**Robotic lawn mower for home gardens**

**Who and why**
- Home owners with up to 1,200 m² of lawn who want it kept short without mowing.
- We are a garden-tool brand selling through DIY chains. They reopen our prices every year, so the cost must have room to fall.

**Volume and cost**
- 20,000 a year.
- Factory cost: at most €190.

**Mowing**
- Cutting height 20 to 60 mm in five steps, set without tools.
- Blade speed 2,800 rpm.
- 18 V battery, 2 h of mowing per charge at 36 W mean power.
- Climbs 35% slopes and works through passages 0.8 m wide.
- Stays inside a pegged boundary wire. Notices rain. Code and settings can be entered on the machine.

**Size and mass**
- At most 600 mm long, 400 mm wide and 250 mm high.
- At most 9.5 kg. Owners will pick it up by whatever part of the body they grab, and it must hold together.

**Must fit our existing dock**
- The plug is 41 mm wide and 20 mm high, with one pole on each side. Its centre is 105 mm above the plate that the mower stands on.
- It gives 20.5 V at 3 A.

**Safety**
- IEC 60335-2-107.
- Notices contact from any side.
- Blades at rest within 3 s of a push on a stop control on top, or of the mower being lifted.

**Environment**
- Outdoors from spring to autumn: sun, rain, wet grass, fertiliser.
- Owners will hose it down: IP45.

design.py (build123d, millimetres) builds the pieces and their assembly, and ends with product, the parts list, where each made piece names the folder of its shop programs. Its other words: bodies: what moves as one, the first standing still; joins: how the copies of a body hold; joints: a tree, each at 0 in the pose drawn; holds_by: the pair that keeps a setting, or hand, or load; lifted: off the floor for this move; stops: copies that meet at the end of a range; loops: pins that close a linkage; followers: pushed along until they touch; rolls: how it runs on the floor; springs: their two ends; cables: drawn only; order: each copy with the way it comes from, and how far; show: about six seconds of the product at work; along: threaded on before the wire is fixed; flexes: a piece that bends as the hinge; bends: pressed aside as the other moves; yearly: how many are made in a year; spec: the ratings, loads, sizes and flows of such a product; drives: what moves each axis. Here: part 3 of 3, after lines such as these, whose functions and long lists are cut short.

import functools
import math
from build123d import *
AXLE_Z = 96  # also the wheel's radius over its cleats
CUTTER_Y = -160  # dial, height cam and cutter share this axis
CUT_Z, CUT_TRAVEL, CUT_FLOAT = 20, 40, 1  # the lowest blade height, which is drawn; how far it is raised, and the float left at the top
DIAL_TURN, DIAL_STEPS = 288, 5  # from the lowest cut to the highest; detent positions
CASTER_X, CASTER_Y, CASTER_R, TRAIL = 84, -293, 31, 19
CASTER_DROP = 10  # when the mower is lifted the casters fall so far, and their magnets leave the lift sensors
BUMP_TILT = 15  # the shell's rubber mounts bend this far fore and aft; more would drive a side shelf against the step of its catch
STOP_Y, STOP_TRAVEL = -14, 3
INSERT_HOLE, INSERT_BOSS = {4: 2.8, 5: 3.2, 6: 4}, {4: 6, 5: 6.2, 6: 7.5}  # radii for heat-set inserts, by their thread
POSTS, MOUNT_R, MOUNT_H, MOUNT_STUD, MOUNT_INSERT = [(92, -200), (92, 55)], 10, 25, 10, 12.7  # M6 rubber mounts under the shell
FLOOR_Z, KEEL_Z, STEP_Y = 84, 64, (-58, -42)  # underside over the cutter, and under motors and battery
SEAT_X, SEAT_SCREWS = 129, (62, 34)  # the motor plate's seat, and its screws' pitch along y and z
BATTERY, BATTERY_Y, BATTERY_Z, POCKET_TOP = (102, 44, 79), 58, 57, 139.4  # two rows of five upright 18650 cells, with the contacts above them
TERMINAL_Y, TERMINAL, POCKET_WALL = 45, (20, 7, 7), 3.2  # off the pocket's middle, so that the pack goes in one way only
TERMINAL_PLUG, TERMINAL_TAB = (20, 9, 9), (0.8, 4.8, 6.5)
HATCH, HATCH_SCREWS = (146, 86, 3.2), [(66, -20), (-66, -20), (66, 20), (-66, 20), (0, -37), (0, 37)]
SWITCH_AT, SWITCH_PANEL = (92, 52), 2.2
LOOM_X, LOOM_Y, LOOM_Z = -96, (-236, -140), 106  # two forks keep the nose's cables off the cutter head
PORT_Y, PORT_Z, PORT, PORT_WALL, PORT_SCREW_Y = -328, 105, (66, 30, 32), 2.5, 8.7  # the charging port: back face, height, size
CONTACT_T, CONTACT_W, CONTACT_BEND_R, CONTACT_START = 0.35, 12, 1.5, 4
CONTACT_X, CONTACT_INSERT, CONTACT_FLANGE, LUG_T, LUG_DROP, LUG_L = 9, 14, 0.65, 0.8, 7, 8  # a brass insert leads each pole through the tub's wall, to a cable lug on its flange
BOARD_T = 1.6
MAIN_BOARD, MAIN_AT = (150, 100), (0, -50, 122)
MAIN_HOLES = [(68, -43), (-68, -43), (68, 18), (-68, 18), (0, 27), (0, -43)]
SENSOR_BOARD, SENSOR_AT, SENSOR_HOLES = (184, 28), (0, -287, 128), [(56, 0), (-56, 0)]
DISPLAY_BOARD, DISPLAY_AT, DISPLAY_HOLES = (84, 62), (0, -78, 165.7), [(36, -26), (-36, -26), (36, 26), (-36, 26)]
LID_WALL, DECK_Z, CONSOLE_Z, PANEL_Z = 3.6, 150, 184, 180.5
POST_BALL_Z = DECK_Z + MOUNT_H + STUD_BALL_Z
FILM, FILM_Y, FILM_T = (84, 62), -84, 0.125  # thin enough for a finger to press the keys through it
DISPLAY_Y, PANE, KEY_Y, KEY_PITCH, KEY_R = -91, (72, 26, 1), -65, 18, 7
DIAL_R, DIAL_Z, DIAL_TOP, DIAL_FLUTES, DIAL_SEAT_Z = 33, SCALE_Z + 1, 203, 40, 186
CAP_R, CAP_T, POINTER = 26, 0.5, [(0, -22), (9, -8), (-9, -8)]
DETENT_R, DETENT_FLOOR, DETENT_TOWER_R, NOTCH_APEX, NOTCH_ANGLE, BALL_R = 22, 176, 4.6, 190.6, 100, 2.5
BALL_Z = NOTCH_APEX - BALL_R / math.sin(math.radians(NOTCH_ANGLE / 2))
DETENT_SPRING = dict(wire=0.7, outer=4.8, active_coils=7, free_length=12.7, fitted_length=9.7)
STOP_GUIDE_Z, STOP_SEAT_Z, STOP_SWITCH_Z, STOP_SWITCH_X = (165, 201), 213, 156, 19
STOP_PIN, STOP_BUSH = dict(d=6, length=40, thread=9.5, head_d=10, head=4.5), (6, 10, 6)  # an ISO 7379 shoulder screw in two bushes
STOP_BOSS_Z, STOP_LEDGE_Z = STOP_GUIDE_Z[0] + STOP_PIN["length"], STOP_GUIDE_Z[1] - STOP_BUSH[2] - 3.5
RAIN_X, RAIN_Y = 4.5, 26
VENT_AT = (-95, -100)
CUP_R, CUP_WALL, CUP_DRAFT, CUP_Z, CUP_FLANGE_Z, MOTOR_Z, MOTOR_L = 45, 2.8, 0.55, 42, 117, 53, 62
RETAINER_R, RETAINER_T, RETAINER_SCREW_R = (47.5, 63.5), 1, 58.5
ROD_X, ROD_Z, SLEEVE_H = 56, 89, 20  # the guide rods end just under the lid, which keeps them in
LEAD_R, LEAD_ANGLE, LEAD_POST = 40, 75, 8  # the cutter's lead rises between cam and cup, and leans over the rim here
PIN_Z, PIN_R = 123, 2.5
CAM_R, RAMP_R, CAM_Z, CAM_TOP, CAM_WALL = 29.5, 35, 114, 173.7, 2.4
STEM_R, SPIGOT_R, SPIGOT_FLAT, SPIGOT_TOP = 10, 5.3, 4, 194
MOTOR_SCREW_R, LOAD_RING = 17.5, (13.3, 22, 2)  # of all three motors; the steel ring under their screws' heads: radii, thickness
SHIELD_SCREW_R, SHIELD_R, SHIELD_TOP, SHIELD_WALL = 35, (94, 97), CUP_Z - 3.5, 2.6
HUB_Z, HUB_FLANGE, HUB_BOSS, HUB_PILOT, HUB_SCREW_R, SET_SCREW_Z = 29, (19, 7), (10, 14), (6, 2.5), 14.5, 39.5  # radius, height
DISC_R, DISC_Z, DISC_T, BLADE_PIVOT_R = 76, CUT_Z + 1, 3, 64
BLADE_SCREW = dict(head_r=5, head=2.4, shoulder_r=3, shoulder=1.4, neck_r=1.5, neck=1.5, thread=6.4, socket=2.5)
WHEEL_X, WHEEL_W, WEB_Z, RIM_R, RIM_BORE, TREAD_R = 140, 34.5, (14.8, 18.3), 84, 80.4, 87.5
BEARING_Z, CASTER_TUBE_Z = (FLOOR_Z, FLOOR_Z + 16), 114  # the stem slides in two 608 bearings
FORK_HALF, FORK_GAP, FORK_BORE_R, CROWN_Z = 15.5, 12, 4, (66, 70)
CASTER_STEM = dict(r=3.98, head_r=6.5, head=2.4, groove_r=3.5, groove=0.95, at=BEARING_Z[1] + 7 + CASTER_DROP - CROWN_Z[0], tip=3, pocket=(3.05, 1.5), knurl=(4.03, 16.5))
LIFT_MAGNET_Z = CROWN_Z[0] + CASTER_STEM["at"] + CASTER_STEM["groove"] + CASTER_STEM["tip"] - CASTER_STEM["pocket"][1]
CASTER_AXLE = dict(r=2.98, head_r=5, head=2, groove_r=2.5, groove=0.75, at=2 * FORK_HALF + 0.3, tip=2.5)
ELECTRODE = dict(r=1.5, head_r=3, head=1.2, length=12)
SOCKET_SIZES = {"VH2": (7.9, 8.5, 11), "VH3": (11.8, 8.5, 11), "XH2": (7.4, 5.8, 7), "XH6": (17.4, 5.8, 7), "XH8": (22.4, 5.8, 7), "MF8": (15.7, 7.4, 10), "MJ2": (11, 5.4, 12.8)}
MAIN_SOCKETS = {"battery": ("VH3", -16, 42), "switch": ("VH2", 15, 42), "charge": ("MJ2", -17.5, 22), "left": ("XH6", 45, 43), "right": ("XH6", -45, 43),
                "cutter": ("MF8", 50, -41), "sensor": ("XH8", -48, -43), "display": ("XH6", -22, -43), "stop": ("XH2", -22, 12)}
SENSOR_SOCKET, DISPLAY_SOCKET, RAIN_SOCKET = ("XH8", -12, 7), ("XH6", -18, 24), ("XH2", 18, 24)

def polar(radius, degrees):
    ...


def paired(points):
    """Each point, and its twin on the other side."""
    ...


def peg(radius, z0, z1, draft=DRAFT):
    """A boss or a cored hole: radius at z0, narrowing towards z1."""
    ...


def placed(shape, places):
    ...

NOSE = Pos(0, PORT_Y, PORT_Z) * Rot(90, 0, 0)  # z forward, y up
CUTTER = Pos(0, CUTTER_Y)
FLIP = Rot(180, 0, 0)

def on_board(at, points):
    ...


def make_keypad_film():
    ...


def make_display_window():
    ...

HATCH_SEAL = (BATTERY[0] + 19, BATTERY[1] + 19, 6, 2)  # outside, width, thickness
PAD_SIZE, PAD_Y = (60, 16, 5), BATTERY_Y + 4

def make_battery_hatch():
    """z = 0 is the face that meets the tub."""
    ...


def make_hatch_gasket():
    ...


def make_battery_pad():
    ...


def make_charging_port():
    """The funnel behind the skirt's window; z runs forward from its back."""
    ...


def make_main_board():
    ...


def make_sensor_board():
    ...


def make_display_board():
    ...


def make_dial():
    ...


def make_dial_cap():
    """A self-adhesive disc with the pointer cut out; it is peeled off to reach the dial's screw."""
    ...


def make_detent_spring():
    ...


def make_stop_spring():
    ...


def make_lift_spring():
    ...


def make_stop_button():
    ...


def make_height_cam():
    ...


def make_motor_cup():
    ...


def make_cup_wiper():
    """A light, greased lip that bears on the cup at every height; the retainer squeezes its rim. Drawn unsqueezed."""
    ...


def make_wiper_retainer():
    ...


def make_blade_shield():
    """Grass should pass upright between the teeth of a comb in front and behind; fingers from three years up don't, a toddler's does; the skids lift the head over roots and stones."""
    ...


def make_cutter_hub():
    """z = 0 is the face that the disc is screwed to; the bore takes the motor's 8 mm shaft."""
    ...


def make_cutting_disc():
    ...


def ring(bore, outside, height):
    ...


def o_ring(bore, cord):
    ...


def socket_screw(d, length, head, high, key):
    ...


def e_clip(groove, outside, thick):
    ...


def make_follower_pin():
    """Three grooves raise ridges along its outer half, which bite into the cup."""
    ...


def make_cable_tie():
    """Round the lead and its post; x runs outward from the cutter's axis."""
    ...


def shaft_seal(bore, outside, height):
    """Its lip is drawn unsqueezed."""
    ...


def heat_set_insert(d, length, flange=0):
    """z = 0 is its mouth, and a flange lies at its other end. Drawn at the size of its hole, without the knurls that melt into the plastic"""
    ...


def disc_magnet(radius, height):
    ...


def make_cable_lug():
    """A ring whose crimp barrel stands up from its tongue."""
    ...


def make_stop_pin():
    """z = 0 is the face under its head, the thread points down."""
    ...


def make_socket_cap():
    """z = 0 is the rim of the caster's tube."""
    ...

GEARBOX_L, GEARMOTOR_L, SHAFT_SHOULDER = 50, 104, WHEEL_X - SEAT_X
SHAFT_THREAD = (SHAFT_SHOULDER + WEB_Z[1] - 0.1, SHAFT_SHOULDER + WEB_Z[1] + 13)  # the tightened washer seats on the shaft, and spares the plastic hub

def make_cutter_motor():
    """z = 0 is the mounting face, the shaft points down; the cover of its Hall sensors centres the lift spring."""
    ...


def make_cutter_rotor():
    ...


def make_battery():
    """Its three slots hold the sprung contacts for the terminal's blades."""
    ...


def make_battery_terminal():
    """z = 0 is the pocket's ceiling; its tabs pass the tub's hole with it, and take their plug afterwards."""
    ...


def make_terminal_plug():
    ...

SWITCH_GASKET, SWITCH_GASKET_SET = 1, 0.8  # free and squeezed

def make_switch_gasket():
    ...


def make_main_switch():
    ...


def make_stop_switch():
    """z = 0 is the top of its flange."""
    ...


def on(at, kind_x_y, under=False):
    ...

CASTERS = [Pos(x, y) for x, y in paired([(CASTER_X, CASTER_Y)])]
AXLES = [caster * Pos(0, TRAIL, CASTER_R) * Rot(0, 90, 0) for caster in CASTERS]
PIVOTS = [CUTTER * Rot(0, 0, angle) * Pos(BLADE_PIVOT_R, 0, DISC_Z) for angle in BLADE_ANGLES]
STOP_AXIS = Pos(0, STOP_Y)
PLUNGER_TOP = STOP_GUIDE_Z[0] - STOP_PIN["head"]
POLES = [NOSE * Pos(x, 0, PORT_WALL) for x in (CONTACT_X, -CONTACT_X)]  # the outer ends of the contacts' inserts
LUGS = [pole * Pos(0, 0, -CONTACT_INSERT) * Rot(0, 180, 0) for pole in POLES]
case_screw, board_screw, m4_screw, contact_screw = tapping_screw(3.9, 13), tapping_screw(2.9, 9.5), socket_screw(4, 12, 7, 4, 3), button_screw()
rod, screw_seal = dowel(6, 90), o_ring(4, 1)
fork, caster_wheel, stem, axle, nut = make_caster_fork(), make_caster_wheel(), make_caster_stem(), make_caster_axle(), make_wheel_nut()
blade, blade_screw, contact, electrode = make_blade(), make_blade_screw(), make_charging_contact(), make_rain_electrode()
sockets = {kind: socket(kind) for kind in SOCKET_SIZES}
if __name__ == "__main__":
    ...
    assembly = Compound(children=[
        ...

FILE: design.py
        *placed(stem, [c * Pos(0, 0, CROWN_Z[0]) for c in CASTERS]),  # Caster stem
        *placed(e_clip(7, 14, 0.9), [c * Pos(0, 0, CROWN_Z[0] + CASTER_STEM["at"]) for c in CASTERS]),  # Stem clip
        *placed(disc_magnet(3, 3), [c * Pos(0, 0, LIFT_MAGNET_Z) for c in CASTERS]),  # Lift magnet
        *placed(make_socket_cap(), [c * Pos(0, 0, CASTER_TUBE_Z) for c in CASTERS]),  # Socket cap
        *placed(caster_wheel, AXLES),  # Caster wheel
        *placed(axle, [a * Pos(0, 0, -FORK_HALF) for a in AXLES]),  # Caster axle
        *placed(e_clip(5, 11, 0.7), [a * Pos(0, 0, CASTER_AXLE["at"] - FORK_HALF) for a in AXLES]),  # Axle clip
        CUTTER * Pos(0, 0, FLOOR_Z) * make_cup_wiper(),  # Cup wiper-1
        CUTTER * Pos(0, 0, FLOOR_Z - RETAINER_T) * make_wiper_retainer(),  # Wiper retainer-1
        *placed(board_screw, [CUTTER * Pos(*polar(RETAINER_SCREW_R, 30 + 60 * k), FLOOR_Z - RETAINER_T) * FLIP for k in range(6)]),  # Retainer screw
        *placed(rod, paired([(ROD_X, CUTTER_Y, ROD_Z)])),  # Guide rod
        CUTTER * make_motor_cup(),  # Motor cup-1
        CUTTER * Pos(0, -CAM_R - 0.8, PIN_Z) * Rot(90, 0, 0) * make_follower_pin(),  # Follower pin-1
        CUTTER * Rot(0, 0, LEAD_ANGLE) * Pos(0, 0, CUP_FLANGE_Z + 3.5) * make_cable_tie(),  # Cable tie-1
        CUTTER * Pos(0, 0, MOTOR_Z - 3) * FLIP * shaft_seal(8, 16, 4),  # Cutter shaft seal-1
        CUTTER * Pos(0, 0, MOTOR_Z) * make_cutter_motor(),  # Cutter motor-1
        CUTTER * Pos(0, 0, MOTOR_Z) * make_cutter_rotor(),  # Cutter rotor-1
        *placed(screw_seal, [CUTTER * Pos(*polar(MOTOR_SCREW_R, 45 + 90 * k), MOTOR_Z - 0.4) for k in range(4)]),  # Screw O-ring
        *placed(m4_screw, [CUTTER * Pos(*polar(MOTOR_SCREW_R, 45 + 90 * k), MOTOR_Z - 3 - LOAD_RING[2]) * FLIP for k in range(4)]),  # Cutter motor screw with thread lock
        CUTTER * make_blade_shield(),  # Blade shield-1
        *placed(case_screw, [CUTTER * Pos(*polar(SHIELD_SCREW_R, 120 * k - 90), CUP_Z - SHIELD_WALL) * FLIP for k in range(3)]),  # Shield screw
        CUTTER * Pos(0, 0, HUB_Z) * make_cutter_hub(),  # Cutter hub-1
        CUTTER * Pos(9.5, 0, SET_SCREW_Z) * Rot(0, 90, 0) * socket_screw(4, 6, 4, 0, 2),  # Hub set screw with thread lock-1
        CUTTER * make_cutting_disc(),  # Cutting disc-1
        *placed(ring(4.3, 12, 1), [CUTTER * Pos(*polar(HUB_SCREW_R, 60 + 120 * k), HUB_Z - DISC_T) * FLIP for k in range(3)]),  # Disc washer
        *placed(m4_screw, [CUTTER * Pos(*polar(HUB_SCREW_R, 60 + 120 * k), HUB_Z - DISC_T - 1) * FLIP for k in range(3)]),  # Disc screw with thread lock
        *placed(heat_set_insert(4, 6), [p * FLIP for p in PIVOTS]),  # Blade insert
        *placed(blade, [p * Pos(0, 0, -BLADE_SCREW["shoulder"]) for p in PIVOTS]),  # Blade
        *placed(blade_screw, PIVOTS),  # Blade screw with thread lock
        CUTTER * Pos(0, 0, MOTOR_Z + MOTOR_L) * make_lift_spring(),  # Lift spring-1
        CUTTER * make_height_cam(),  # Height cam-1
        CUTTER * Pos(0, 0, CAM_TOP + 1.5) * o_ring(20, 2),  # Cam O-ring-1
        CUTTER * make_dial(),  # Dial-1
        CUTTER * Pos(0, 0, SPIGOT_TOP + 2.5) * case_screw,  # Dial screw-1
        CUTTER * Pos(0, 0, DIAL_TOP - CAP_T) * make_dial_cap(),  # Dial cap-1
        CUTTER * Pos(0, -DETENT_R, DETENT_FLOOR) * make_detent_spring(),  # Detent spring-1
        CUTTER * Pos(0, -DETENT_R, BALL_Z) * Solid.make_sphere(BALL_R),  # Detent ball-1
        Pos() * make_stop_button(),  # Stop button-1
        STOP_AXIS * Pos(0, 0, STOP_BOSS_Z) * FLIP * heat_set_insert(5, STOP_PIN["thread"]),  # Stop insert-1
        STOP_AXIS * Pos(0, 0, STOP_GUIDE_Z[1] - STOP_BUSH[2] - 1.25) * o_ring(6, 1.5),  # Stop O-ring-1
        *placed(ring(STOP_BUSH[0] + 0.04, *STOP_BUSH[1:]), [STOP_AXIS * Pos(0, 0, z) for z in (STOP_GUIDE_Z[0], STOP_GUIDE_Z[1] - STOP_BUSH[2])]),  # Stop bush
        STOP_AXIS * Pos(0, 0, STOP_GUIDE_Z[1]) * make_stop_spring(),  # Stop spring-1
        STOP_AXIS * Pos(0, 0, STOP_GUIDE_Z[0]) * FLIP * make_stop_pin(),  # Stop pin with thread lock-1
        STOP_AXIS * Pos(0, 0, STOP_SWITCH_Z) * make_stop_switch(),  # Stop switch-1
        STOP_AXIS * peg(3, STOP_SWITCH_Z - 8, PLUNGER_TOP, 0),  # Stop switch plunger-1
        *placed(board_screw, [Pos(x, y, STOP_SWITCH_Z - 2) * FLIP for x, y in paired([(STOP_SWITCH_X, STOP_Y)])]),  # Switch screw
        Pos(0, DISPLAY_Y, PANEL_Z - PANE[2]) * make_display_window(),  # Display window-1
        Pos(0, FILM_Y, PANEL_Z) * make_keypad_film(),  # Keypad film-1
        *placed(electrode, paired([(RAIN_X, RAIN_Y, CONSOLE_Z)])),  # Rain electrode
        Pos(*VENT_AT, DECK_Z) * peg(6, 0, 0.3, 0),  # Vent membrane-1
        Pos(*MAIN_AT) * make_main_board(),  # Main board-1
        Pos(*SENSOR_AT) * make_sensor_board(),  # Sensor board-1
        Pos(*DISPLAY_AT) * make_display_board(),  # Display board-1
        *placed(board_screw, [(x, y, at[2] + BOARD_T) for at, holes in ((MAIN_AT, MAIN_HOLES), (SENSOR_AT, SENSOR_HOLES)) for x, y in on_board(at, holes)]),  # Board screw
        *placed(board_screw, [Pos(x, y, DISPLAY_AT[2]) * FLIP for x, y in on_board(DISPLAY_AT, DISPLAY_HOLES)]),  # Board screw
        on(MAIN_AT, MAIN_SOCKETS["battery"]) * sockets["VH3"],  # Battery socket-1
        on(MAIN_AT, MAIN_SOCKETS["switch"]) * sockets["VH2"],  # Power socket-1
        on(MAIN_AT, MAIN_SOCKETS["charge"]) * sockets["MJ2"],  # Charge socket-1
        on(MAIN_AT, MAIN_SOCKETS["cutter"]) * sockets["MF8"],  # Cutter socket-1
        *placed(sockets["XH6"], [*(on(MAIN_AT, MAIN_SOCKETS[use]) for use in ("left", "right", "display")), on(DISPLAY_AT, DISPLAY_SOCKET, True)]),  # Loom socket
        *placed(sockets["XH8"], [on(MAIN_AT, MAIN_SOCKETS["sensor"]), on(SENSOR_AT, SENSOR_SOCKET, True)]),  # Sensor socket
        *placed(sockets["XH2"], [on(MAIN_AT, MAIN_SOCKETS["stop"]), on(DISPLAY_AT, RAIN_SOCKET, True)]),  # Pair socket
        Pos(0, BATTERY_Y, BATTERY_Z) * make_battery(),  # Battery-1
        Pos(0, PAD_Y, BATTERY_Z + BATTERY[2]) * make_battery_pad(),  # Battery pad-1
        Pos(0, TERMINAL_Y, POCKET_TOP) * make_battery_terminal(),  # Battery terminal-1
        Pos(0, TERMINAL_Y, POCKET_TOP + TERMINAL[2]) * make_terminal_plug(),  # Terminal plug-1
        Pos(0, BATTERY_Y, KEEL_Z) * make_battery_hatch(),  # Battery hatch-1
        Pos(0, BATTERY_Y, KEEL_Z - 0.68 * HATCH_SEAL[3]) * make_hatch_gasket(),  # Hatch gasket-1
        *placed(case_screw, [Pos(x, y, KEEL_Z - HATCH[2]) * FLIP for x, y in on_board((0, BATTERY_Y), HATCH_SCREWS)]),  # Hatch screw
        Pos(*SWITCH_AT, KEEL_Z - SWITCH_GASKET_SET) * FLIP * Rot(0, 0, 90) * make_main_switch(),  # Main switch-1
        Pos(*SWITCH_AT, KEEL_Z - SWITCH_GASKET_SET) * make_switch_gasket(),  # Switch gasket-1
        NOSE * make_charging_port(),  # Charging port-1
        *placed(contact, [NOSE * Rot(0, 0, turn) * Pos(0, 0, PORT_WALL) for turn in (0, 180)]),  # Charging contact
        *placed(board_screw, [NOSE * Pos(0, y, PORT_WALL) for y in (PORT_SCREW_Y, -PORT_SCREW_Y)]),  # Port screw
        *placed(heat_set_insert(4, CONTACT_INSERT, CONTACT_FLANGE), POLES),  # Contact insert
        *placed(make_cable_lug(), LUGS),  # Cable lug
        *placed(contact_screw, [*(pole * Pos(0, 0, CONTACT_T) for pole in POLES), *(lug * Pos(0, 0, LUG_T) for lug in LUGS)]),  # Contact screw with thread seal
    ])


# ---- The product

def copies(name, *numbers):
    """Copies of a piece: 1 to n, or from the first number to the second."""
    return [f"{name}-{k}" for k in range(numbers[0] if len(numbers) > 1 else 1, numbers[-1] + 1)]


def made(folder, material, finish, **more):
    return {"folder": folder, "material": material, "finish": finish, **more}


def stainless(name):
    return {"bought": name, "material": "stainless steel 304", "finish": "stainless steel"}


def bought(name, material, finish, grams, **more):
    return {"bought": name, "material": material, "finish": finish, "grams": grams, **more}


def thread(male, d, pitch, start, end):
    return {"male": male, "d": d, "pitch": pitch, "from": list(start), "to": list(end)}


def brass_insert(d, pitch, length, grams, kind="knurled"):
    return bought(f"{kind} heat-set insert M{d} x {length}, for a {2 * INSERT_HOLE[d]} hole", "brass C360", "brass", grams, threads=[thread(False, d, pitch, (0, 0, 0), (0, 0, -length))])


def put(names, way=None, travel=30):
    return {"put": names if isinstance(names, list) else [names], **({"from": list(way), "travel": travel} if way else {})}

def group(name, *steps):
    return {"group": name, "steps": list(steps)}


GREEN, BLACK, RED = "#9ad61c plastic", "#1d1d1f plastic", "#c8231b plastic"
UP, DOWN, FORE, AFT = (0, 0, 1), (0, 0, -1), (0, -1, 0), (0, 1, 0)
MOUNTS = list(enumerate(paired(POSTS), 1))
SIDES = (("left", 1, 1), ("right", 2, -1))  # name, number of its copies, sign of x
GEARMOTOR = "DC gear motor 42 mm, 18 V 20 W, 100:1, 2 N m at 30 rpm, two ball bearings, Hall encoder, suppression capacitors"
CUTTER_MOTOR = "brushless motor 48 mm, 18 V 50 W, 0.17 N m at 2800 rpm, two 608 ball bearings, Hall sensors as encoder"
SHELL_MOUNT = "cylindrical rubber mount 20 x 25, 55 Shore A, M6 stud and M6 nut"
STOP_SWITCH = "plunger switch, normally closed, 24 V 1 A"
MAIN_BOARD_SOCKETS = ["Battery socket-1", "Power socket-1", "Charge socket-1", "Cutter socket-1", *copies("Loom socket", 3), "Sensor socket-1", "Pair socket-1"]


def drive_unit(name, n, side):
    out, inward = (side, 0, 0), (-side, 0, 0)
    return [group(f"{name} drive unit", put(f"Motor plate-{n}"), put(f"Wheel shaft seal-{n}", inward), put(copies("Screw O-ring", 4 * n - 3, 4 * n), inward), put([f"Gearmotor-{n}", f"Gearmotor shaft-{n}"], inward, 60),
                  put(f"Load ring-{n}", out, 50), put(copies("Gearmotor screw with thread lock", 4 * n - 3, 4 * n), out), put(f"Motor plate O-ring-{n}", inward, 120)),
            put(f"@{name} drive unit", out, 120), put(copies("Plate screw", 4 * n - 3, 4 * n), out)]


def caster(name, n, side):
    return [put([f"Caster bearing outer ring-{2 * n - 1}", f"Caster bearing inner ring-{2 * n - 1}"], DOWN), put(f"Bearing spacer-{n}", UP),
            put([f"Caster bearing outer ring-{2 * n}", f"Caster bearing inner ring-{2 * n}"], UP),
            group(f"{name} caster", put(f"Caster fork-{n}"), put(f"Caster stem-{n}", DOWN, 70), put(f"Lift magnet-{n}", UP), put(f"Caster wheel-{n}", DOWN, 60), put(f"Caster axle-{n}", (-1, 0, 0), 40), put(f"Axle clip-{n}", UP, 12)),
            put(f"@{name} caster", DOWN, 60), put(f"Stem clip-{n}", (-1, 0, 0), 14), put(f"Socket cap-{n}", UP)]


def drive_wheel(name, n, side):
    out = (side, 0, 0)
    return [group(f"{name} wheel", put(f"Drive wheel-{n}"), {"put": [f"Tread-{n}"], "in_place": "poured"}),  # injected over the wheel
            put(f"@{name} wheel", out, 60), put(f"Wheel washer-{n}", out), put(f"Wheel nut-{n}", out), put(f"Wheel insert-{n}", out), put(f"Wheel cover-{n}", out)]


def plug(at, socket_place, under=False, pole=0):
    """Where a cable leaves its plug; a single wire leaves it at its pole."""
    kind, x, y = socket_place
    return [at[0] + x + pole, at[1] + y, at[2] - SOCKET_SIZES[kind][2] if under else at[2] + BOARD_T + SOCKET_SIZES[kind][2]]


def cable(d, finish, *points):
    """Each point is a place and a direction, on the chassis unless a body is named first."""
    return {"d": d, "finish": finish, "through": [[p[0] if len(p) > 2 else "chassis", list(p[-2]), list(p[-1])] for p in points]}


def main_plug(use, pole=0):
    return plug(MAIN_AT, MAIN_SOCKETS[use], pole=pole), DOWN


def in_cup(radius, turn, z):
    x, y = polar(radius, LEAD_ANGLE + turn)
    return x, CUTTER_Y + y, z


product = {
    "name": "Robotic lawn mower",
    "yearly": 20000,
    "pieces": {
        "Hood": made("hood", "ASA", GREEN),
        "Skirt": made("skirt", "ASA", BLACK),
        "Rear bumper": made("rear_bumper", "ASA", BLACK),
        "Shell socket": made("shell_socket", "rubber EPDM", "black rubber"),
        "Tub": made("tub", "PP-GF30", BLACK),
        "Rim gasket": made("rim_gasket", "silicone", "light grey rubber"),
        "Lid": made("lid", "ASA", BLACK),
        "Keypad film": made("keypad_film", "PET", "#303034 plastic", flexible=True),
        "Display window": made("display_window", "PC", "#44484e plastic"),
        "Battery hatch": made("battery_hatch", "PP-GF30", BLACK),
        "Hatch gasket": made("hatch_gasket", "foam", "dark grey rubber"),  # closed-cell EPDM
        "Battery pad": made("battery_pad", "foam", "dark grey rubber"),
        "Charging port": made("charging_port", "ASA", BLACK),
        "Charging contact": made("charging_contact", "phosphor bronze", "nickel", flexible=True),
        "Rain electrode": made("rain_electrode", "stainless steel 304", "stainless steel"),
        "Main board": made("main_board", "FR4", "green plastic"),
        "Sensor board": made("sensor_board", "FR4", "green plastic"),
        "Display board": made("display_board", "FR4", "green plastic"),
        "Dial": made("dial", "ASA", GREEN),
        "Dial cap": made("dial_cap", "PET", GREEN),
        "Detent spring": made("detent_spring", "stainless steel 304", "stainless steel"),
        "Stop button": made("stop_button", "ASA", RED),
        "Stop spring": made("stop_spring", "stainless steel 304", "stainless steel"),
        "Height cam": made("height_cam", "acetal (POM)", "#e8e6dc plastic"),
        "Lift spring": made("lift_spring", "stainless steel 304", "stainless steel"),
        "Load ring": made("load_ring", "stainless steel 304", "stainless steel"),
        "Motor cup": made("motor_cup", "PBT-GF30", "#2c2c2e plastic"),
        "Cup wiper": made("cup_wiper", "rubber EPDM", "black rubber"),
        "Wiper retainer": made("wiper_retainer", "stainless steel 304", "stainless steel"),
        "Blade shield": made("blade_shield", "PP-GF30", BLACK),
        "Cutter hub": made("cutter_hub", "aluminium 6061-T6", "anodised aluminium", threads=[*(thread(False, 4, 0.7, (*polar(HUB_SCREW_R, 60 + 120 * k), 0), (*polar(HUB_SCREW_R, 60 + 120 * k), HUB_FLANGE[1])) for k in range(3)),
                                                                                               thread(False, 4, 0.7, (HUB_BOSS[0], 0, SET_SCREW_Z - HUB_Z), (4, 0, SET_SCREW_Z - HUB_Z))]),
        "Cutting disc": made("cutting_disc", "PA6-GF30", "#2c2c2e plastic"),
        "Blade": made("blade", "stainless steel 420", "stainless steel"),
        "Blade screw with thread lock": made("blade_screw", "stainless steel 304", "stainless steel", threads=[thread(True, 4, 0.7, (0, 0, BLADE_SCREW["neck"]), (0, 0, BLADE_SCREW["thread"]))]),
        "Drive wheel": made("drive_wheel", "PP-GF30", BLACK),
        "Tread": made("tread", "TPE", "#1a1a1a rubber"),
        "Wheel insert": made("wheel_insert", "ASA", GREEN),
        "Wheel cover": made("wheel_cover", "ASA", "#242426 plastic"),
        "Motor plate": made("motor_plate", "PA6-GF30", "#2c2c2e plastic"),
        "Caster fork": made("caster_fork", "PA6-GF30", "#2c2c2e plastic"),
        "Caster wheel": made("caster_wheel", "PP", BLACK),
        "Caster stem": made("caster_stem", "stainless steel 304", "stainless steel"),
        "Caster axle": made("caster_axle", "stainless steel 304", "stainless steel"),
        "Gearmotor": bought(GEARMOTOR, "steel", "zinc steel", 640, threads=[thread(False, 4, 0.7, (*polar(MOTOR_SCREW_R, 45 + 90 * k), 0), (*polar(MOTOR_SCREW_R, 45 + 90 * k), -9)) for k in range(4)]),
        "Gearmotor shaft": bought(GEARMOTOR, "stainless steel 304", "stainless steel", 70, threads=[thread(True, 8, 1.25, (0, 0, SHAFT_THREAD[1]), (0, 0, SHAFT_THREAD[0]))]),
        "Cutter motor": bought(CUTTER_MOTOR, "steel", "black paint", 360, threads=[thread(False, 4, 0.7, (*polar(MOTOR_SCREW_R, 45 + 90 * k), 0), (*polar(MOTOR_SCREW_R, 45 + 90 * k), 9)) for k in range(4)]),
        "Cutter rotor": bought(CUTTER_MOTOR, "stainless steel 304", "stainless steel", 170),
        "Battery": bought("lithium-ion battery pack 18 V 5 Ah, ten 18650 cells, with protection board and thermistor", "ABS", "#2458a8 plastic", 620),
        "Battery terminal": bought("snap-in blade terminal for the battery pack, 3 poles, 15 A, with 4.8 tabs", "PA6", "black plastic", 4),
        "Terminal plug": bought("keyed flag plug for three 4.8 tabs, 15 A", "PA6", "white plastic", 3),
        "Cable lug": bought("angled crimp ring terminal M4, 1 mm2, tinned", "copper", "tin", 0.8),
        "Main switch": bought("sealed rocker switch IP65, 21 x 15, 24 V 10 A", "PA6", "black plastic", 5),
        "Switch gasket": bought("panel gasket for a 21 x 15 rocker switch", "silicone", "black rubber", 0.1),
        "Stop switch": bought(STOP_SWITCH, "PA6", "dark grey plastic", 9),
        "Stop switch plunger": bought(STOP_SWITCH, "acetal (POM)", "white plastic", 1),
        "Battery socket": bought("JST VH socket with plug, 3 poles, 10 A", "PA6", "white plastic", 2),
        "Power socket": bought("JST VH socket with plug, 2 poles, 10 A", "PA6", "white plastic", 1.5),
        "Charge socket": bought("Mini-Fit Jr socket with plug, 2 poles, 9 A", "PA6", "white plastic", 2.5),
        "Cutter socket": bought("Micro-Fit socket with plug, 8 poles, 8 A", "PA6", "black plastic", 3),
        "Loom socket": bought("JST XH socket with plug, 6 poles, 3 A", "PA6", "white plastic", 1.2),
        "Sensor socket": bought("JST XH socket with plug, 8 poles, 3 A", "PA6", "white plastic", 1.5),
        "Pair socket": bought("JST XH socket with plug, 2 poles, 3 A", "PA6", "white plastic", 0.5),
        "Ball stud": bought("ball stud 10 mm, M6 x 6, with thread lock", "stainless steel 304", "stainless steel", 7.5, threads=[thread(True, 6, 1, (0, 0, 0), (0, 0, -6))]),
        "Shell mount": bought(SHELL_MOUNT, "rubber EPDM", "black rubber", 14, threads=[thread(True, 6, 1, (0, 0, 0), (0, 0, -MOUNT_STUD))]),
        "Shell mount nut": bought(SHELL_MOUNT, "steel", "zinc steel", 5, threads=[thread(False, 6, 1, (0, 0, MOUNT_H), (0, 0, MOUNT_H - 7))]),
        "Bearing spacer": bought("spacer sleeve 8.2 x 12 x 9", "stainless steel 304", "stainless steel", 4.3),
        "Stop bush": bought("oiled sintered bronze bush ISO 2795, 6 x 10 x 6", "sintered bronze", "bronze", 2),
        "Stop pin with thread lock": bought("shoulder screw ISO 7379 6 x 40, M5, with a dry nylon patch DIN 267-28", "stainless steel 304", "stainless steel", 13,
                                            threads=[thread(True, 5, 0.8, (0, 0, -STOP_PIN["length"]), (0, 0, -STOP_PIN["length"] - STOP_PIN["thread"]))]),
        "Bump magnet": {"bought": "MAGNET 15x5"},
        "Lift magnet": {"bought": "MAGNET 6x3"},
        "Wheel shaft seal": bought("radial shaft seal 12 x 22 x 5", "rubber NBR", "black rubber", 2),
        "Cutter shaft seal": bought("radial shaft seal 8 x 16 x 4", "rubber NBR", "black rubber", 1),
        "Socket cap": bought("push-on cap for a 28 mm tube", "rubber EPDM", "black rubber", 7),
        "Cable tie": bought("cable tie 2.5 x 100", "PA6", "black plastic", 0.2),
        "Vent membrane": bought("self-adhesive PTFE vent membrane 12 mm", "PET", "white plastic", 0.1),  # porous PTFE on a PET backing
        "Motor plate O-ring": {"bought": "ORING 45x2"},
        "Screw O-ring": {"bought": "ORING 4x1"},
        "Cam O-ring": {"bought": "ORING 20x2"},
        "Stop O-ring": {"bought": "ORING 6x1.5"},
        "Caster bearing outer ring": {"bought": "BEARING 608-2RS"},
        "Caster bearing inner ring": {"bought": "BEARING 608-2RS"},
        "Blade insert": brass_insert(4, 0.7, 6, 0.6),
        "Contact insert": brass_insert(4, 0.7, CONTACT_INSERT, 1.6, "flanged, knurled"),
        "Stop insert": brass_insert(5, 0.8, STOP_PIN["thread"], 1),
        "Mount insert": brass_insert(6, 1, MOUNT_INSERT, 2.4),
        "Guide rod": stainless("ISO2338 6x90"),
        "Follower pin": bought("grooved pin ISO 8745 5 x 24", "stainless steel 304", "stainless steel", 3.7),
        "Detent ball": stainless("BALL 5"),
        "Stem clip": stainless("DIN6799 7"),
        "Axle clip": stainless("DIN6799 5"),
        "Wheel nut": stainless("ISO7040 M8"),
        "Wheel washer": stainless("ISO7089 M8"),
        "Disc washer": bought("wide washer ISO 7093 M4", "stainless steel 304", "stainless steel", 0.8),
        "Contact screw with thread seal": stainless("ISO7380 M4x6"),
        "Hub set screw with thread lock": stainless("ISO4026 M4x6"),
        **{name: stainless("ISO4762 M4x12") for name in ("Gearmotor screw with thread lock", "Cutter motor screw with thread lock", "Disc screw with thread lock")},
        **{name: stainless("TAPPING 3.9x13") for name in ("Lid screw", "Shell screw", "Plate screw", "Shield screw", "Hatch screw", "Dial screw")},
        **{name: stainless("TAPPING 2.9x9.5") for name in ("Board screw", "Switch screw", "Port screw", "Retainer screw")},
    },
    "bodies": {
        "chassis": ["Tub-1"],
        "shell": ["Hood-1", "Skirt-1", "Rear bumper-1", *copies("Shell screw", 10), *copies("Shell socket", 4), *copies("Bump magnet", 2)],
        **{f"post {n}": [f"Shell mount nut-{n}", f"Ball stud-{n}"] for n, _ in MOUNTS},
        **{f"{name} wheel": [f"{piece}-{n}" for piece in ("Gearmotor shaft", "Drive wheel", "Tread", "Wheel washer", "Wheel nut", "Wheel insert", "Wheel cover")] for name, n, _ in SIDES},
        **{f"{name} caster guide": [f"Bearing spacer-{n}", *copies("Caster bearing inner ring", 2 * n - 1, 2 * n)] for name, n, _ in SIDES},
        **{f"{name} fork": [f"{piece}-{n}" for piece in ("Caster fork", "Caster stem", "Lift magnet", "Stem clip", "Caster axle", "Axle clip")] for name, n, _ in SIDES},
        **{f"{name} caster wheel": [f"Caster wheel-{n}"] for name, n, _ in SIDES},
        "dial": ["Dial-1", "Dial cap-1", "Dial screw-1", "Height cam-1"],
        "detent": ["Detent ball-1"],
        "cutter head": ["Motor cup-1", "Follower pin-1", "Cable tie-1", "Cutter shaft seal-1", "Cutter motor-1", *copies("Screw O-ring", 9, 12), "Load ring-3", *copies("Cutter motor screw with thread lock", 4), "Blade shield-1", *copies("Shield screw", 3)],
        "disc": ["Cutter rotor-1", "Cutter hub-1", "Hub set screw with thread lock-1", "Cutting disc-1", *copies("Disc washer", 3), *copies("Disc screw with thread lock", 3), *copies("Blade insert", 3), *copies("Blade screw with thread lock", 3)],
        **{f"blade {n}": [f"Blade-{n}"] for n in (1, 2, 3)},
        "stop button": ["Stop button-1", "Stop insert-1", "Stop pin with thread lock-1"],
        "switch plunger": ["Stop switch plunger-1"],
    },
    "joins": [
        *[[f"{a}-{n}", f"{b}-{n}", how] for n in (1, 2) for a, b, how in (("Tread", "Drive wheel", "overmould"), ("Wheel insert", "Drive wheel", "snap"), ("Wheel cover", "Wheel insert", "snap"), ("Wheel shaft seal", "Motor plate", "press"),
                                                                         ("Caster stem", "Caster fork", "press"), ("Caster axle", "Caster fork", "press"), ("Lift magnet", "Caster stem", "glue"), ("Stem clip", "Caster stem", "snap"), ("Axle clip", "Caster axle", "snap"))],
        *[[copy, "Tub-1", "press"] for copy in (*copies("Caster bearing outer ring", 4), *copies("Guide rod", 2), *copies("Socket cap", 2))],
        *[[copy, "Tub-1", "snap"] for copy in ("Main switch-1", "Battery terminal-1")], ["Terminal plug-1", "Battery terminal-1", "press"],
        *[[copy, "Hood-1", "press"] for copy in copies("Shell socket", 4)],
        *[[copy, "Hood-1", "glue"] for copy in copies("Bump magnet", 2)],
        *[[copy, "Motor cup-1", "press"] for copy in ("Follower pin-1", "Cutter shaft seal-1")],
        *[[copy, "Lid-1", "press"] for copy in copies("Stop bush", 2)],
        # The inserts are heat-set
        *[[copy, host, "press"] for name, count, host in (("Blade", 3, "Cutting disc-1"), ("Mount", 4, "Lid-1"), ("Contact", 2, "Tub-1"), ("Stop", 1, "Stop button-1")) for copy in copies(f"{name} insert", count)],
        *[[copy, "Lid-1", "glue"] for copy in ("Keypad film-1", "Display window-1", "Vent membrane-1", *copies("Rain electrode", 2))],
        ["Cable tie-1", "Motor cup-1", "tie"],
        ["Keypad film-1", "Display window-1", "glue"], ["Dial cap-1", "Dial-1", "glue"], ["Battery pad-1", "Battery-1", "glue"],
        *[[copy, "Main board-1", "solder"] for copy in MAIN_BOARD_SOCKETS],
        ["Sensor socket-2", "Sensor board-1", "solder"], ["Loom socket-4", "Display board-1", "solder"], ["Pair socket-2", "Display board-1", "solder"],
    ],
    "joints": [
        *[{"name": f"{name} drive", "type": "hinge", "on": "chassis", "moves": f"{name} wheel", "at": [side * WHEEL_X, 0, AXLE_Z], "axis": [1, 0, 0]} for name, _, side in SIDES],
        *[{"name": f"{name} swivel", "type": "hinge", "on": "chassis", "moves": f"{name} caster guide", "at": [side * CASTER_X, CASTER_Y, FLOOR_Z], "axis": UP} for name, _, side in SIDES],
        *[{"name": f"{name} drop", "type": "slide", "on": f"{name} caster guide", "moves": f"{name} fork", "at": [side * CASTER_X, CASTER_Y, FLOOR_Z], "axis": DOWN, "range": [0, CASTER_DROP], "holds_by": "load", "lifted": True}
          for name, _, side in SIDES],
        *[{"name": f"{name} caster", "type": "hinge", "on": f"{name} fork", "moves": f"{name} caster wheel", "at": [side * CASTER_X, CASTER_Y + TRAIL, CASTER_R], "axis": [1, 0, 0]} for name, _, side in SIDES],
        {"name": "height dial", "type": "hinge", "on": "chassis", "moves": "dial", "at": [0, CUTTER_Y, DIAL_SEAT_Z], "axis": UP, "range": [0, DIAL_TURN], "holds_by": ["Detent ball-1", "Dial-1"]},
        {"name": "detent", "type": "slide", "on": "chassis", "moves": "detent", "at": [0, CUTTER_Y - DETENT_R, BALL_Z], "axis": UP, "range": [-1.5, 0]},
        {"name": "cutter lift", "type": "slide", "on": "chassis", "moves": "cutter head", "at": [0, CUTTER_Y, CUP_FLANGE_Z], "axis": UP, "range": [0, CUT_TRAVEL + CUT_FLOAT]},
        {"name": "cutter", "type": "hinge", "on": "cutter head", "moves": "disc", "at": [0, CUTTER_Y, MOTOR_Z], "axis": UP},
        *[{"name": f"blade {n}", "type": "hinge", "on": "disc", "moves": f"blade {n}", "at": list(pivot.position), "axis": UP} for n, pivot in enumerate(PIVOTS, 1)],
        {"name": "stop", "type": "slide", "on": "chassis", "moves": "stop button", "at": [0, STOP_Y, STOP_GUIDE_Z[1]], "axis": DOWN, "range": [0, STOP_TRAVEL]},
        {"name": "stop switch", "type": "slide", "on": "chassis", "moves": "switch plunger", "at": [0, STOP_Y, STOP_SWITCH_Z], "axis": DOWN, "range": [0, STOP_TRAVEL + 0.5]},
        *[{"name": f"post {n}", **({"name": "bump", "range": [-BUMP_TILT, BUMP_TILT]} if n == 1 else {}), "type": "hinge", "on": "chassis", "moves": f"post {n}", "at": [x, y, DECK_Z + MOUNT_H / 2], "axis": [-1, 0, 0],
           "flexes": f"Shell mount-{n}"} for n, (x, y) in MOUNTS],
        {"name": "shell", "type": "ball", "on": "post 1", "moves": "shell", "at": [*POSTS[0], POST_BALL_Z], "axis": [1, 0, 0]},
    ],
    "loops": [{"between": ["shell", f"post {n}"], "type": "ball", "at": [x, y, POST_BALL_Z], "axis": [1, 0, 0]} for n, (x, y) in MOUNTS[1:]],
    "stops": [
        *[{"joint": "height dial", "at": end, "between": ["Dial-1", "Lid-1"]} for end in (0, DIAL_TURN)],
        {"joint": "cutter lift", "at": 0, "between": ["Motor cup-1", "Tub-1"]}, {"joint": "cutter lift", "at": CUT_TRAVEL + CUT_FLOAT, "between": ["Blade shield-1", "Wiper retainer-1"]},
        {"joint": "stop", "at": 0, "between": ["Stop pin with thread lock-1", "Stop bush-1"]}, {"joint": "stop", "at": STOP_TRAVEL, "between": ["Stop button-1", "Lid-1"]},
        *[{"joint": f"{name} drop", "at": end, "between": [f"{piece}-{n}", f"Caster bearing inner ring-{2 * n - lower}"]} for name, n, _ in SIDES for end, piece, lower in ((0, "Caster fork", 1), (CASTER_DROP, "Stem clip", 0))],
        *[{"joint": "bump", "at": end, "between": ["Hood-1", "Lid-1"]} for end in (-BUMP_TILT, BUMP_TILT)],
    ],
    "followers": [{"joint": "cutter lift", "between": ["Follower pin-1", "Height cam-1"], "toward": -1}, {"joint": "detent", "between": ["Detent ball-1", "Dial-1"], "toward": 1},
                  {"joint": "stop switch", "between": ["Stop switch plunger-1", "Stop pin with thread lock-1"], "toward": -1}],
    "bends": [["Cup wiper-1", "Motor cup-1"]],  # the tapered cup presses the wiper's lip aside
    "springs": [
        {"copy": "Stop spring-1", "from": ["chassis", [0, STOP_Y, STOP_GUIDE_Z[1]]], "to": ["stop button", [0, STOP_Y, STOP_SEAT_Z]]},
        {"copy": "Lift spring-1", "from": ["cutter head", [0, CUTTER_Y, MOTOR_Z + MOTOR_L]], "to": ["dial", [0, CUTTER_Y, CAM_TOP - CAM_WALL]]},
        {"copy": "Detent spring-1", "from": ["chassis", [0, CUTTER_Y - DETENT_R, DETENT_FLOOR]], "to": ["detent", [0, CUTTER_Y - DETENT_R, DETENT_FLOOR + DETENT_SPRING["fitted_length"]]]},
    ],
    "drives": [
        *[{"joint": f"{name} drive", "by": [f"Gearmotor-{n}", f"Gearmotor shaft-{n}"], "rated": 2, "peak": 4, "speed": 180, "brake": False} for name, n, _ in SIDES],
        {"joint": "cutter", "by": ["Cutter motor-1", "Cutter rotor-1"], "rated": 0.17, "peak": 0.35, "speed": 16800, "brake": False},
    ],
    "rolls": {"along": FORE, "wheels": [*([f"{name} drive", f"Tread-{n}"] for name, n, _ in SIDES), *([f"{name} caster", f"Caster wheel-{n}"] for name, n, _ in SIDES)]},
    # Supply and signals:
    #   battery, 18 V (20 V full), 10 A at most: pack > blade terminal > its plug > battery lead > 10 A fuse on the main board > main switch > motor rail
    #   dock, 20.5 V 3 A: charging contacts > inserts > lugs > charge leads > fuse, shunt, MOSFET and diode on the main board > battery; the MOSFET is off unless the controller, which reads the pack's thermistor, turns it on
    #   12 V 0.1 A for the gate drivers: a regulator on the motor rail; 3.3 V 0.5 A for controller, radio, sensors and display: a converter on the motor rail or the dock
    #   drive motors, 1.5 A at peak, and their encoders: one H-bridge each, by the left and right looms
    #   cutter motor, 6 A at peak, and its Hall sensors: three MOSFET half bridges, by the cutter lead; all three motors brake on shorted windings
    #   boundary coils, two linear Hall sensors for bumps and two Hall switches over the casters for lift: sensor board, by its loom; keys, display and rain electrodes (on push-on sleeves): display board, by its loom
    #   stop switch, by its lead, and both lift switches together: they set a latch on the main board, which brakes all three motors without the controller; the controller clears it after a key is pressed
    #   tilt: a sensor on the main board, read by the controller
    # The lid's two leads lie in loops, so that it can be lifted aside before they are unplugged
    "cables": [
        cable(5, "red rubber", ((0, TERMINAL_Y - TERMINAL_PLUG[1] / 2, POCKET_TOP + TERMINAL[2] + 5), FORE), ((-15, 12, 153), (-0.25, -1, 0)), main_plug("battery")),
        *[cable(2, "red rubber", ((SWITCH_AT[0], SWITCH_AT[1] + 3.5 * way, KEEL_Z + 17 - SWITCH_GASKET_SET), UP), ((80, 24 + 2 * way, 130), (-0.6, -0.5, 0.6)), ((46, 24 + 2 * way, 150), (-1, 0, 0.1)),
                ((19 - 2 * way, 6, 149), (-0.3, -1, -0.1)), main_plug("switch", -2 * way)) for way in (1, -1)],
        *[cable(3.5, "dark grey rubber", ((side * (SEAT_X - GEARMOTOR_L), 9, AXLE_Z + 6), (-side, 0, 0)), ((side * 10, 13, 116), UP), ((side * 25, 18, 133), (side, 0, 0.45)), ((side * 41, 6, 143), (side * 0.4, -1, 0)), main_plug(name))
          for name, _, side in SIDES],
        cable(5, "black rubber", ("cutter head", in_cup(24, 9, MOTOR_Z + 4.5), (0.1, 1, 0)), ("cutter head", in_cup(LEAD_R - 1.5, 9, MOTOR_Z + 20), UP), ("cutter head", in_cup(LEAD_R - 0.5, 9, CUP_FLANGE_Z - 13), UP),
              ("cutter head", in_cup(LEAD_R, 0, CUP_FLANGE_Z + 4.7), (0.55, -0.15, 0.82)), ((40, -119, 159), (0.75, 0.65, 0)), main_plug("cutter")),
        cable(4, "white rubber", (plug(SENSOR_AT, SENSOR_SOCKET, True), DOWN), ((-29, -273, 106), (-1, 0.4, 0)), ((-76, -255, 110), (-1, 0.2, 0)), *[((LOOM_X, y, LOOM_Z + 4.2), AFT) for y in LOOM_Y],
              ((-84, -112, 130), (0.6, 0.4, 0.7)), ((-63, -98, 145), (1, 0.4, 0)), main_plug("sensor")),
        cable(4, "white rubber", (plug(DISPLAY_AT, DISPLAY_SOCKET, True), DOWN), ((-34, -52, 143), (-1, 0, 0)), ((-84, -47, 139), (-1, 0, 0)), ((-100, -63, 139), FORE), ((-84, -79, 139), (1, 0, 0.1)),
              ((-38, -84, 147), (1, -0.4, 0)), main_plug("display")),
        *[cable(1.5, "yellow rubber", ((6 * way, STOP_Y - 10, STOP_SWITCH_Z - 13), FORE), ((6 + way, -78, 139), FORE), ((-2, -86 - way, 139), (-1, 0, 0)), ((-10 - way, -78, 139), AFT),
                ((-16 - way, -46, 139), (-0.6, 1, 0)), main_plug("stop", -1.25 * way)) for way in (1, -1)],
        *[cable(1.2, "blue rubber", ((RAIN_X * way, RAIN_Y, CONSOLE_Z - ELECTRODE["length"]), DOWN), ((32 + 1.5 * way, 6, 162), FORE), ((26 + 1.5 * way, -40, 152), (-0.4, -1, 0)),
                (plug(DISPLAY_AT, RAIN_SOCKET, True, 1.25 * way), UP)) for way in (1, -1)],
        *[cable(2, finish, ((CONTACT_X * way, PORT_Y - PORT_WALL + CONTACT_INSERT + LUG_L, PORT_Z - LUG_DROP), AFT), ((-36, -250 + 1.5 * way, 99), (-1, 0.3, 0)), ((-80, -249 + 1.5 * way, 102), (-1, -0.1, 0.1)),
                *[((LOOM_X + 1.03 * way, y, LOOM_Z + 1.05), AFT) for y in LOOM_Y], ((-90 + 1.5 * way, -52, 118), (0.2, 1, 0.3)), ((-70, -28 - 1.5 * way, 138), (1, 0.3, 0.4)), ((-32, -26 - 2 * way, 147), (1, 0, 0)),
                main_plug("charge", 2.75 * way)) for way, finish in ((1, "red rubber"), (-1, "black rubber"))],
    ],
    "order": [
        put("Tub-1"), put(copies("Contact insert", 2), AFT, 20), put(copies("Cable lug", 2), AFT, 15), put(copies("Contact screw with thread seal", 3, 4), AFT, 15),
        put("Cup wiper-1", DOWN), put("Wiper retainer-1", DOWN), put(copies("Retainer screw", 6), DOWN), put(copies("Guide rod", 2), UP, 40),
        group("cutter head", put("Motor cup-1"), put("Cutter shaft seal-1", UP, 90), put(copies("Screw O-ring", 9, 12), UP, 90), put(["Cutter motor-1", "Cutter rotor-1"], UP, 110), put("Load ring-3", DOWN, 40),
              put(copies("Cutter motor screw with thread lock", 4), DOWN), put("Cutter hub-1", DOWN), put("Hub set screw with thread lock-1", (1, 0, 0), 45),
              put("Cable tie-1", UP),  # wrapped round lead and post and pulled tight
              put("Follower pin-1", FORE)),
        put("@cutter head", UP, 150),
        *[step for side in SIDES for step in drive_unit(*side)],
        *[step for side in SIDES for step in caster(*side)],
        put("Charging port-1", FORE), put(copies("Port screw", 2), FORE, 45), put(copies("Charging contact", 2), FORE, 35), put(copies("Contact screw with thread seal", 2), FORE, 40),
        group("switch", put("Main switch-1"), put("Switch gasket-1", UP, 25)), put("@switch", DOWN), put("Battery terminal-1", DOWN, 100), put("Terminal plug-1", UP),
        group("main board", put("Main board-1"), put(MAIN_BOARD_SOCKETS, UP, 10)), put("@main board", UP),
        group("sensor board", put("Sensor board-1"), put("Sensor socket-2", DOWN, 10)), put("@sensor board", UP), put(copies("Board screw", 8), UP),
        put("Rim gasket-1", UP, 10), put("Lift spring-1", UP, 70),
        group("display board", put("Display board-1"), put(["Loom socket-4", "Pair socket-2"], DOWN, 10)),
        group("stop button", put("Stop button-1"), put("Stop insert-1", DOWN)),
        group("lid", put("Lid-1"), put(copies("Mount insert", 4), UP), put(copies("Rain electrode", 2), UP), put("Vent membrane-1", UP), put("Display window-1", UP), put("Keypad film-1", UP),
              put("Stop O-ring-1", UP), put("Stop bush-1", DOWN, 50), put("Stop bush-2", UP), put("Stop spring-1", UP), put("@stop button", UP, 40), put("Stop pin with thread lock-1", DOWN, 90),
              put(["Stop switch-1", "Stop switch plunger-1"], DOWN, 70), put(copies("Switch screw", 2), DOWN, 60), put("@display board", DOWN, 50), put(copies("Board screw", 9, 12), DOWN, 60),
              put("Cam O-ring-1", DOWN, 60), put("Height cam-1", DOWN, 70), put("Detent spring-1", UP), put("Detent ball-1", UP), put("Dial-1", UP), put("Dial screw-1", UP), put("Dial cap-1", UP)),
        put("@lid", UP, 80), put(copies("Lid screw", 14), UP),
        group("battery", put("Battery-1"), put("Battery pad-1", UP)), put("@battery", DOWN, 90),
        group("hatch", put("Battery hatch-1"), put("Hatch gasket-1", UP)), put("@hatch", DOWN), put(copies("Hatch screw", 6), DOWN),
        put("Blade shield-1", DOWN), put(copies("Shield screw", 3), DOWN),
        group("disc", put("Cutting disc-1"), put(copies("Blade insert", 3), DOWN), put(copies("Blade", 3), DOWN), put(copies("Blade screw with thread lock", 3), DOWN)),
        put("@disc", DOWN), put(copies("Disc washer", 3), DOWN), put(copies("Disc screw with thread lock", 3), DOWN),
        *[step for side in SIDES for step in drive_wheel(*side)],
        put(copies("Shell mount", 4) + copies("Shell mount nut", 4), UP), put(copies("Ball stud", 4), UP),
        group("hood", put("Hood-1"), put(copies("Shell socket", 4), DOWN, 90), put(copies("Bump magnet", 2), DOWN, 50)), put("@hood", UP, 120),
        put("Skirt-1", DOWN, 150), put("Rear bumper-1", DOWN, 150), put(copies("Shell screw", 10), DOWN, 100),
    ],
    "show": [
        {"move": {"height dial": DIAL_TURN / 2}, "seconds": 1},
        {"move": {"roll": 450, "cutter": 2160}, "seconds": 2, "steady": True},
        {"move": {"bump": BUMP_TILT}, "seconds": 0.3},
        {"move": {"bump": 0, "roll": 150, "cutter": 3600, "left swivel": 180, "right swivel": 180}, "seconds": 1.5},
        {"move": {"stop": STOP_TRAVEL}, "seconds": 0.4},
        {"move": {"stop": 0, "height dial": DIAL_TURN}, "seconds": 1.2},
    ],
    "spec": {"size": [360, 530, 225], "grams": 8200, "volts": 18, "watts": 36, "ip": 45, "run_hours": 2, "use": "outdoor", "rpm": 2800},
}
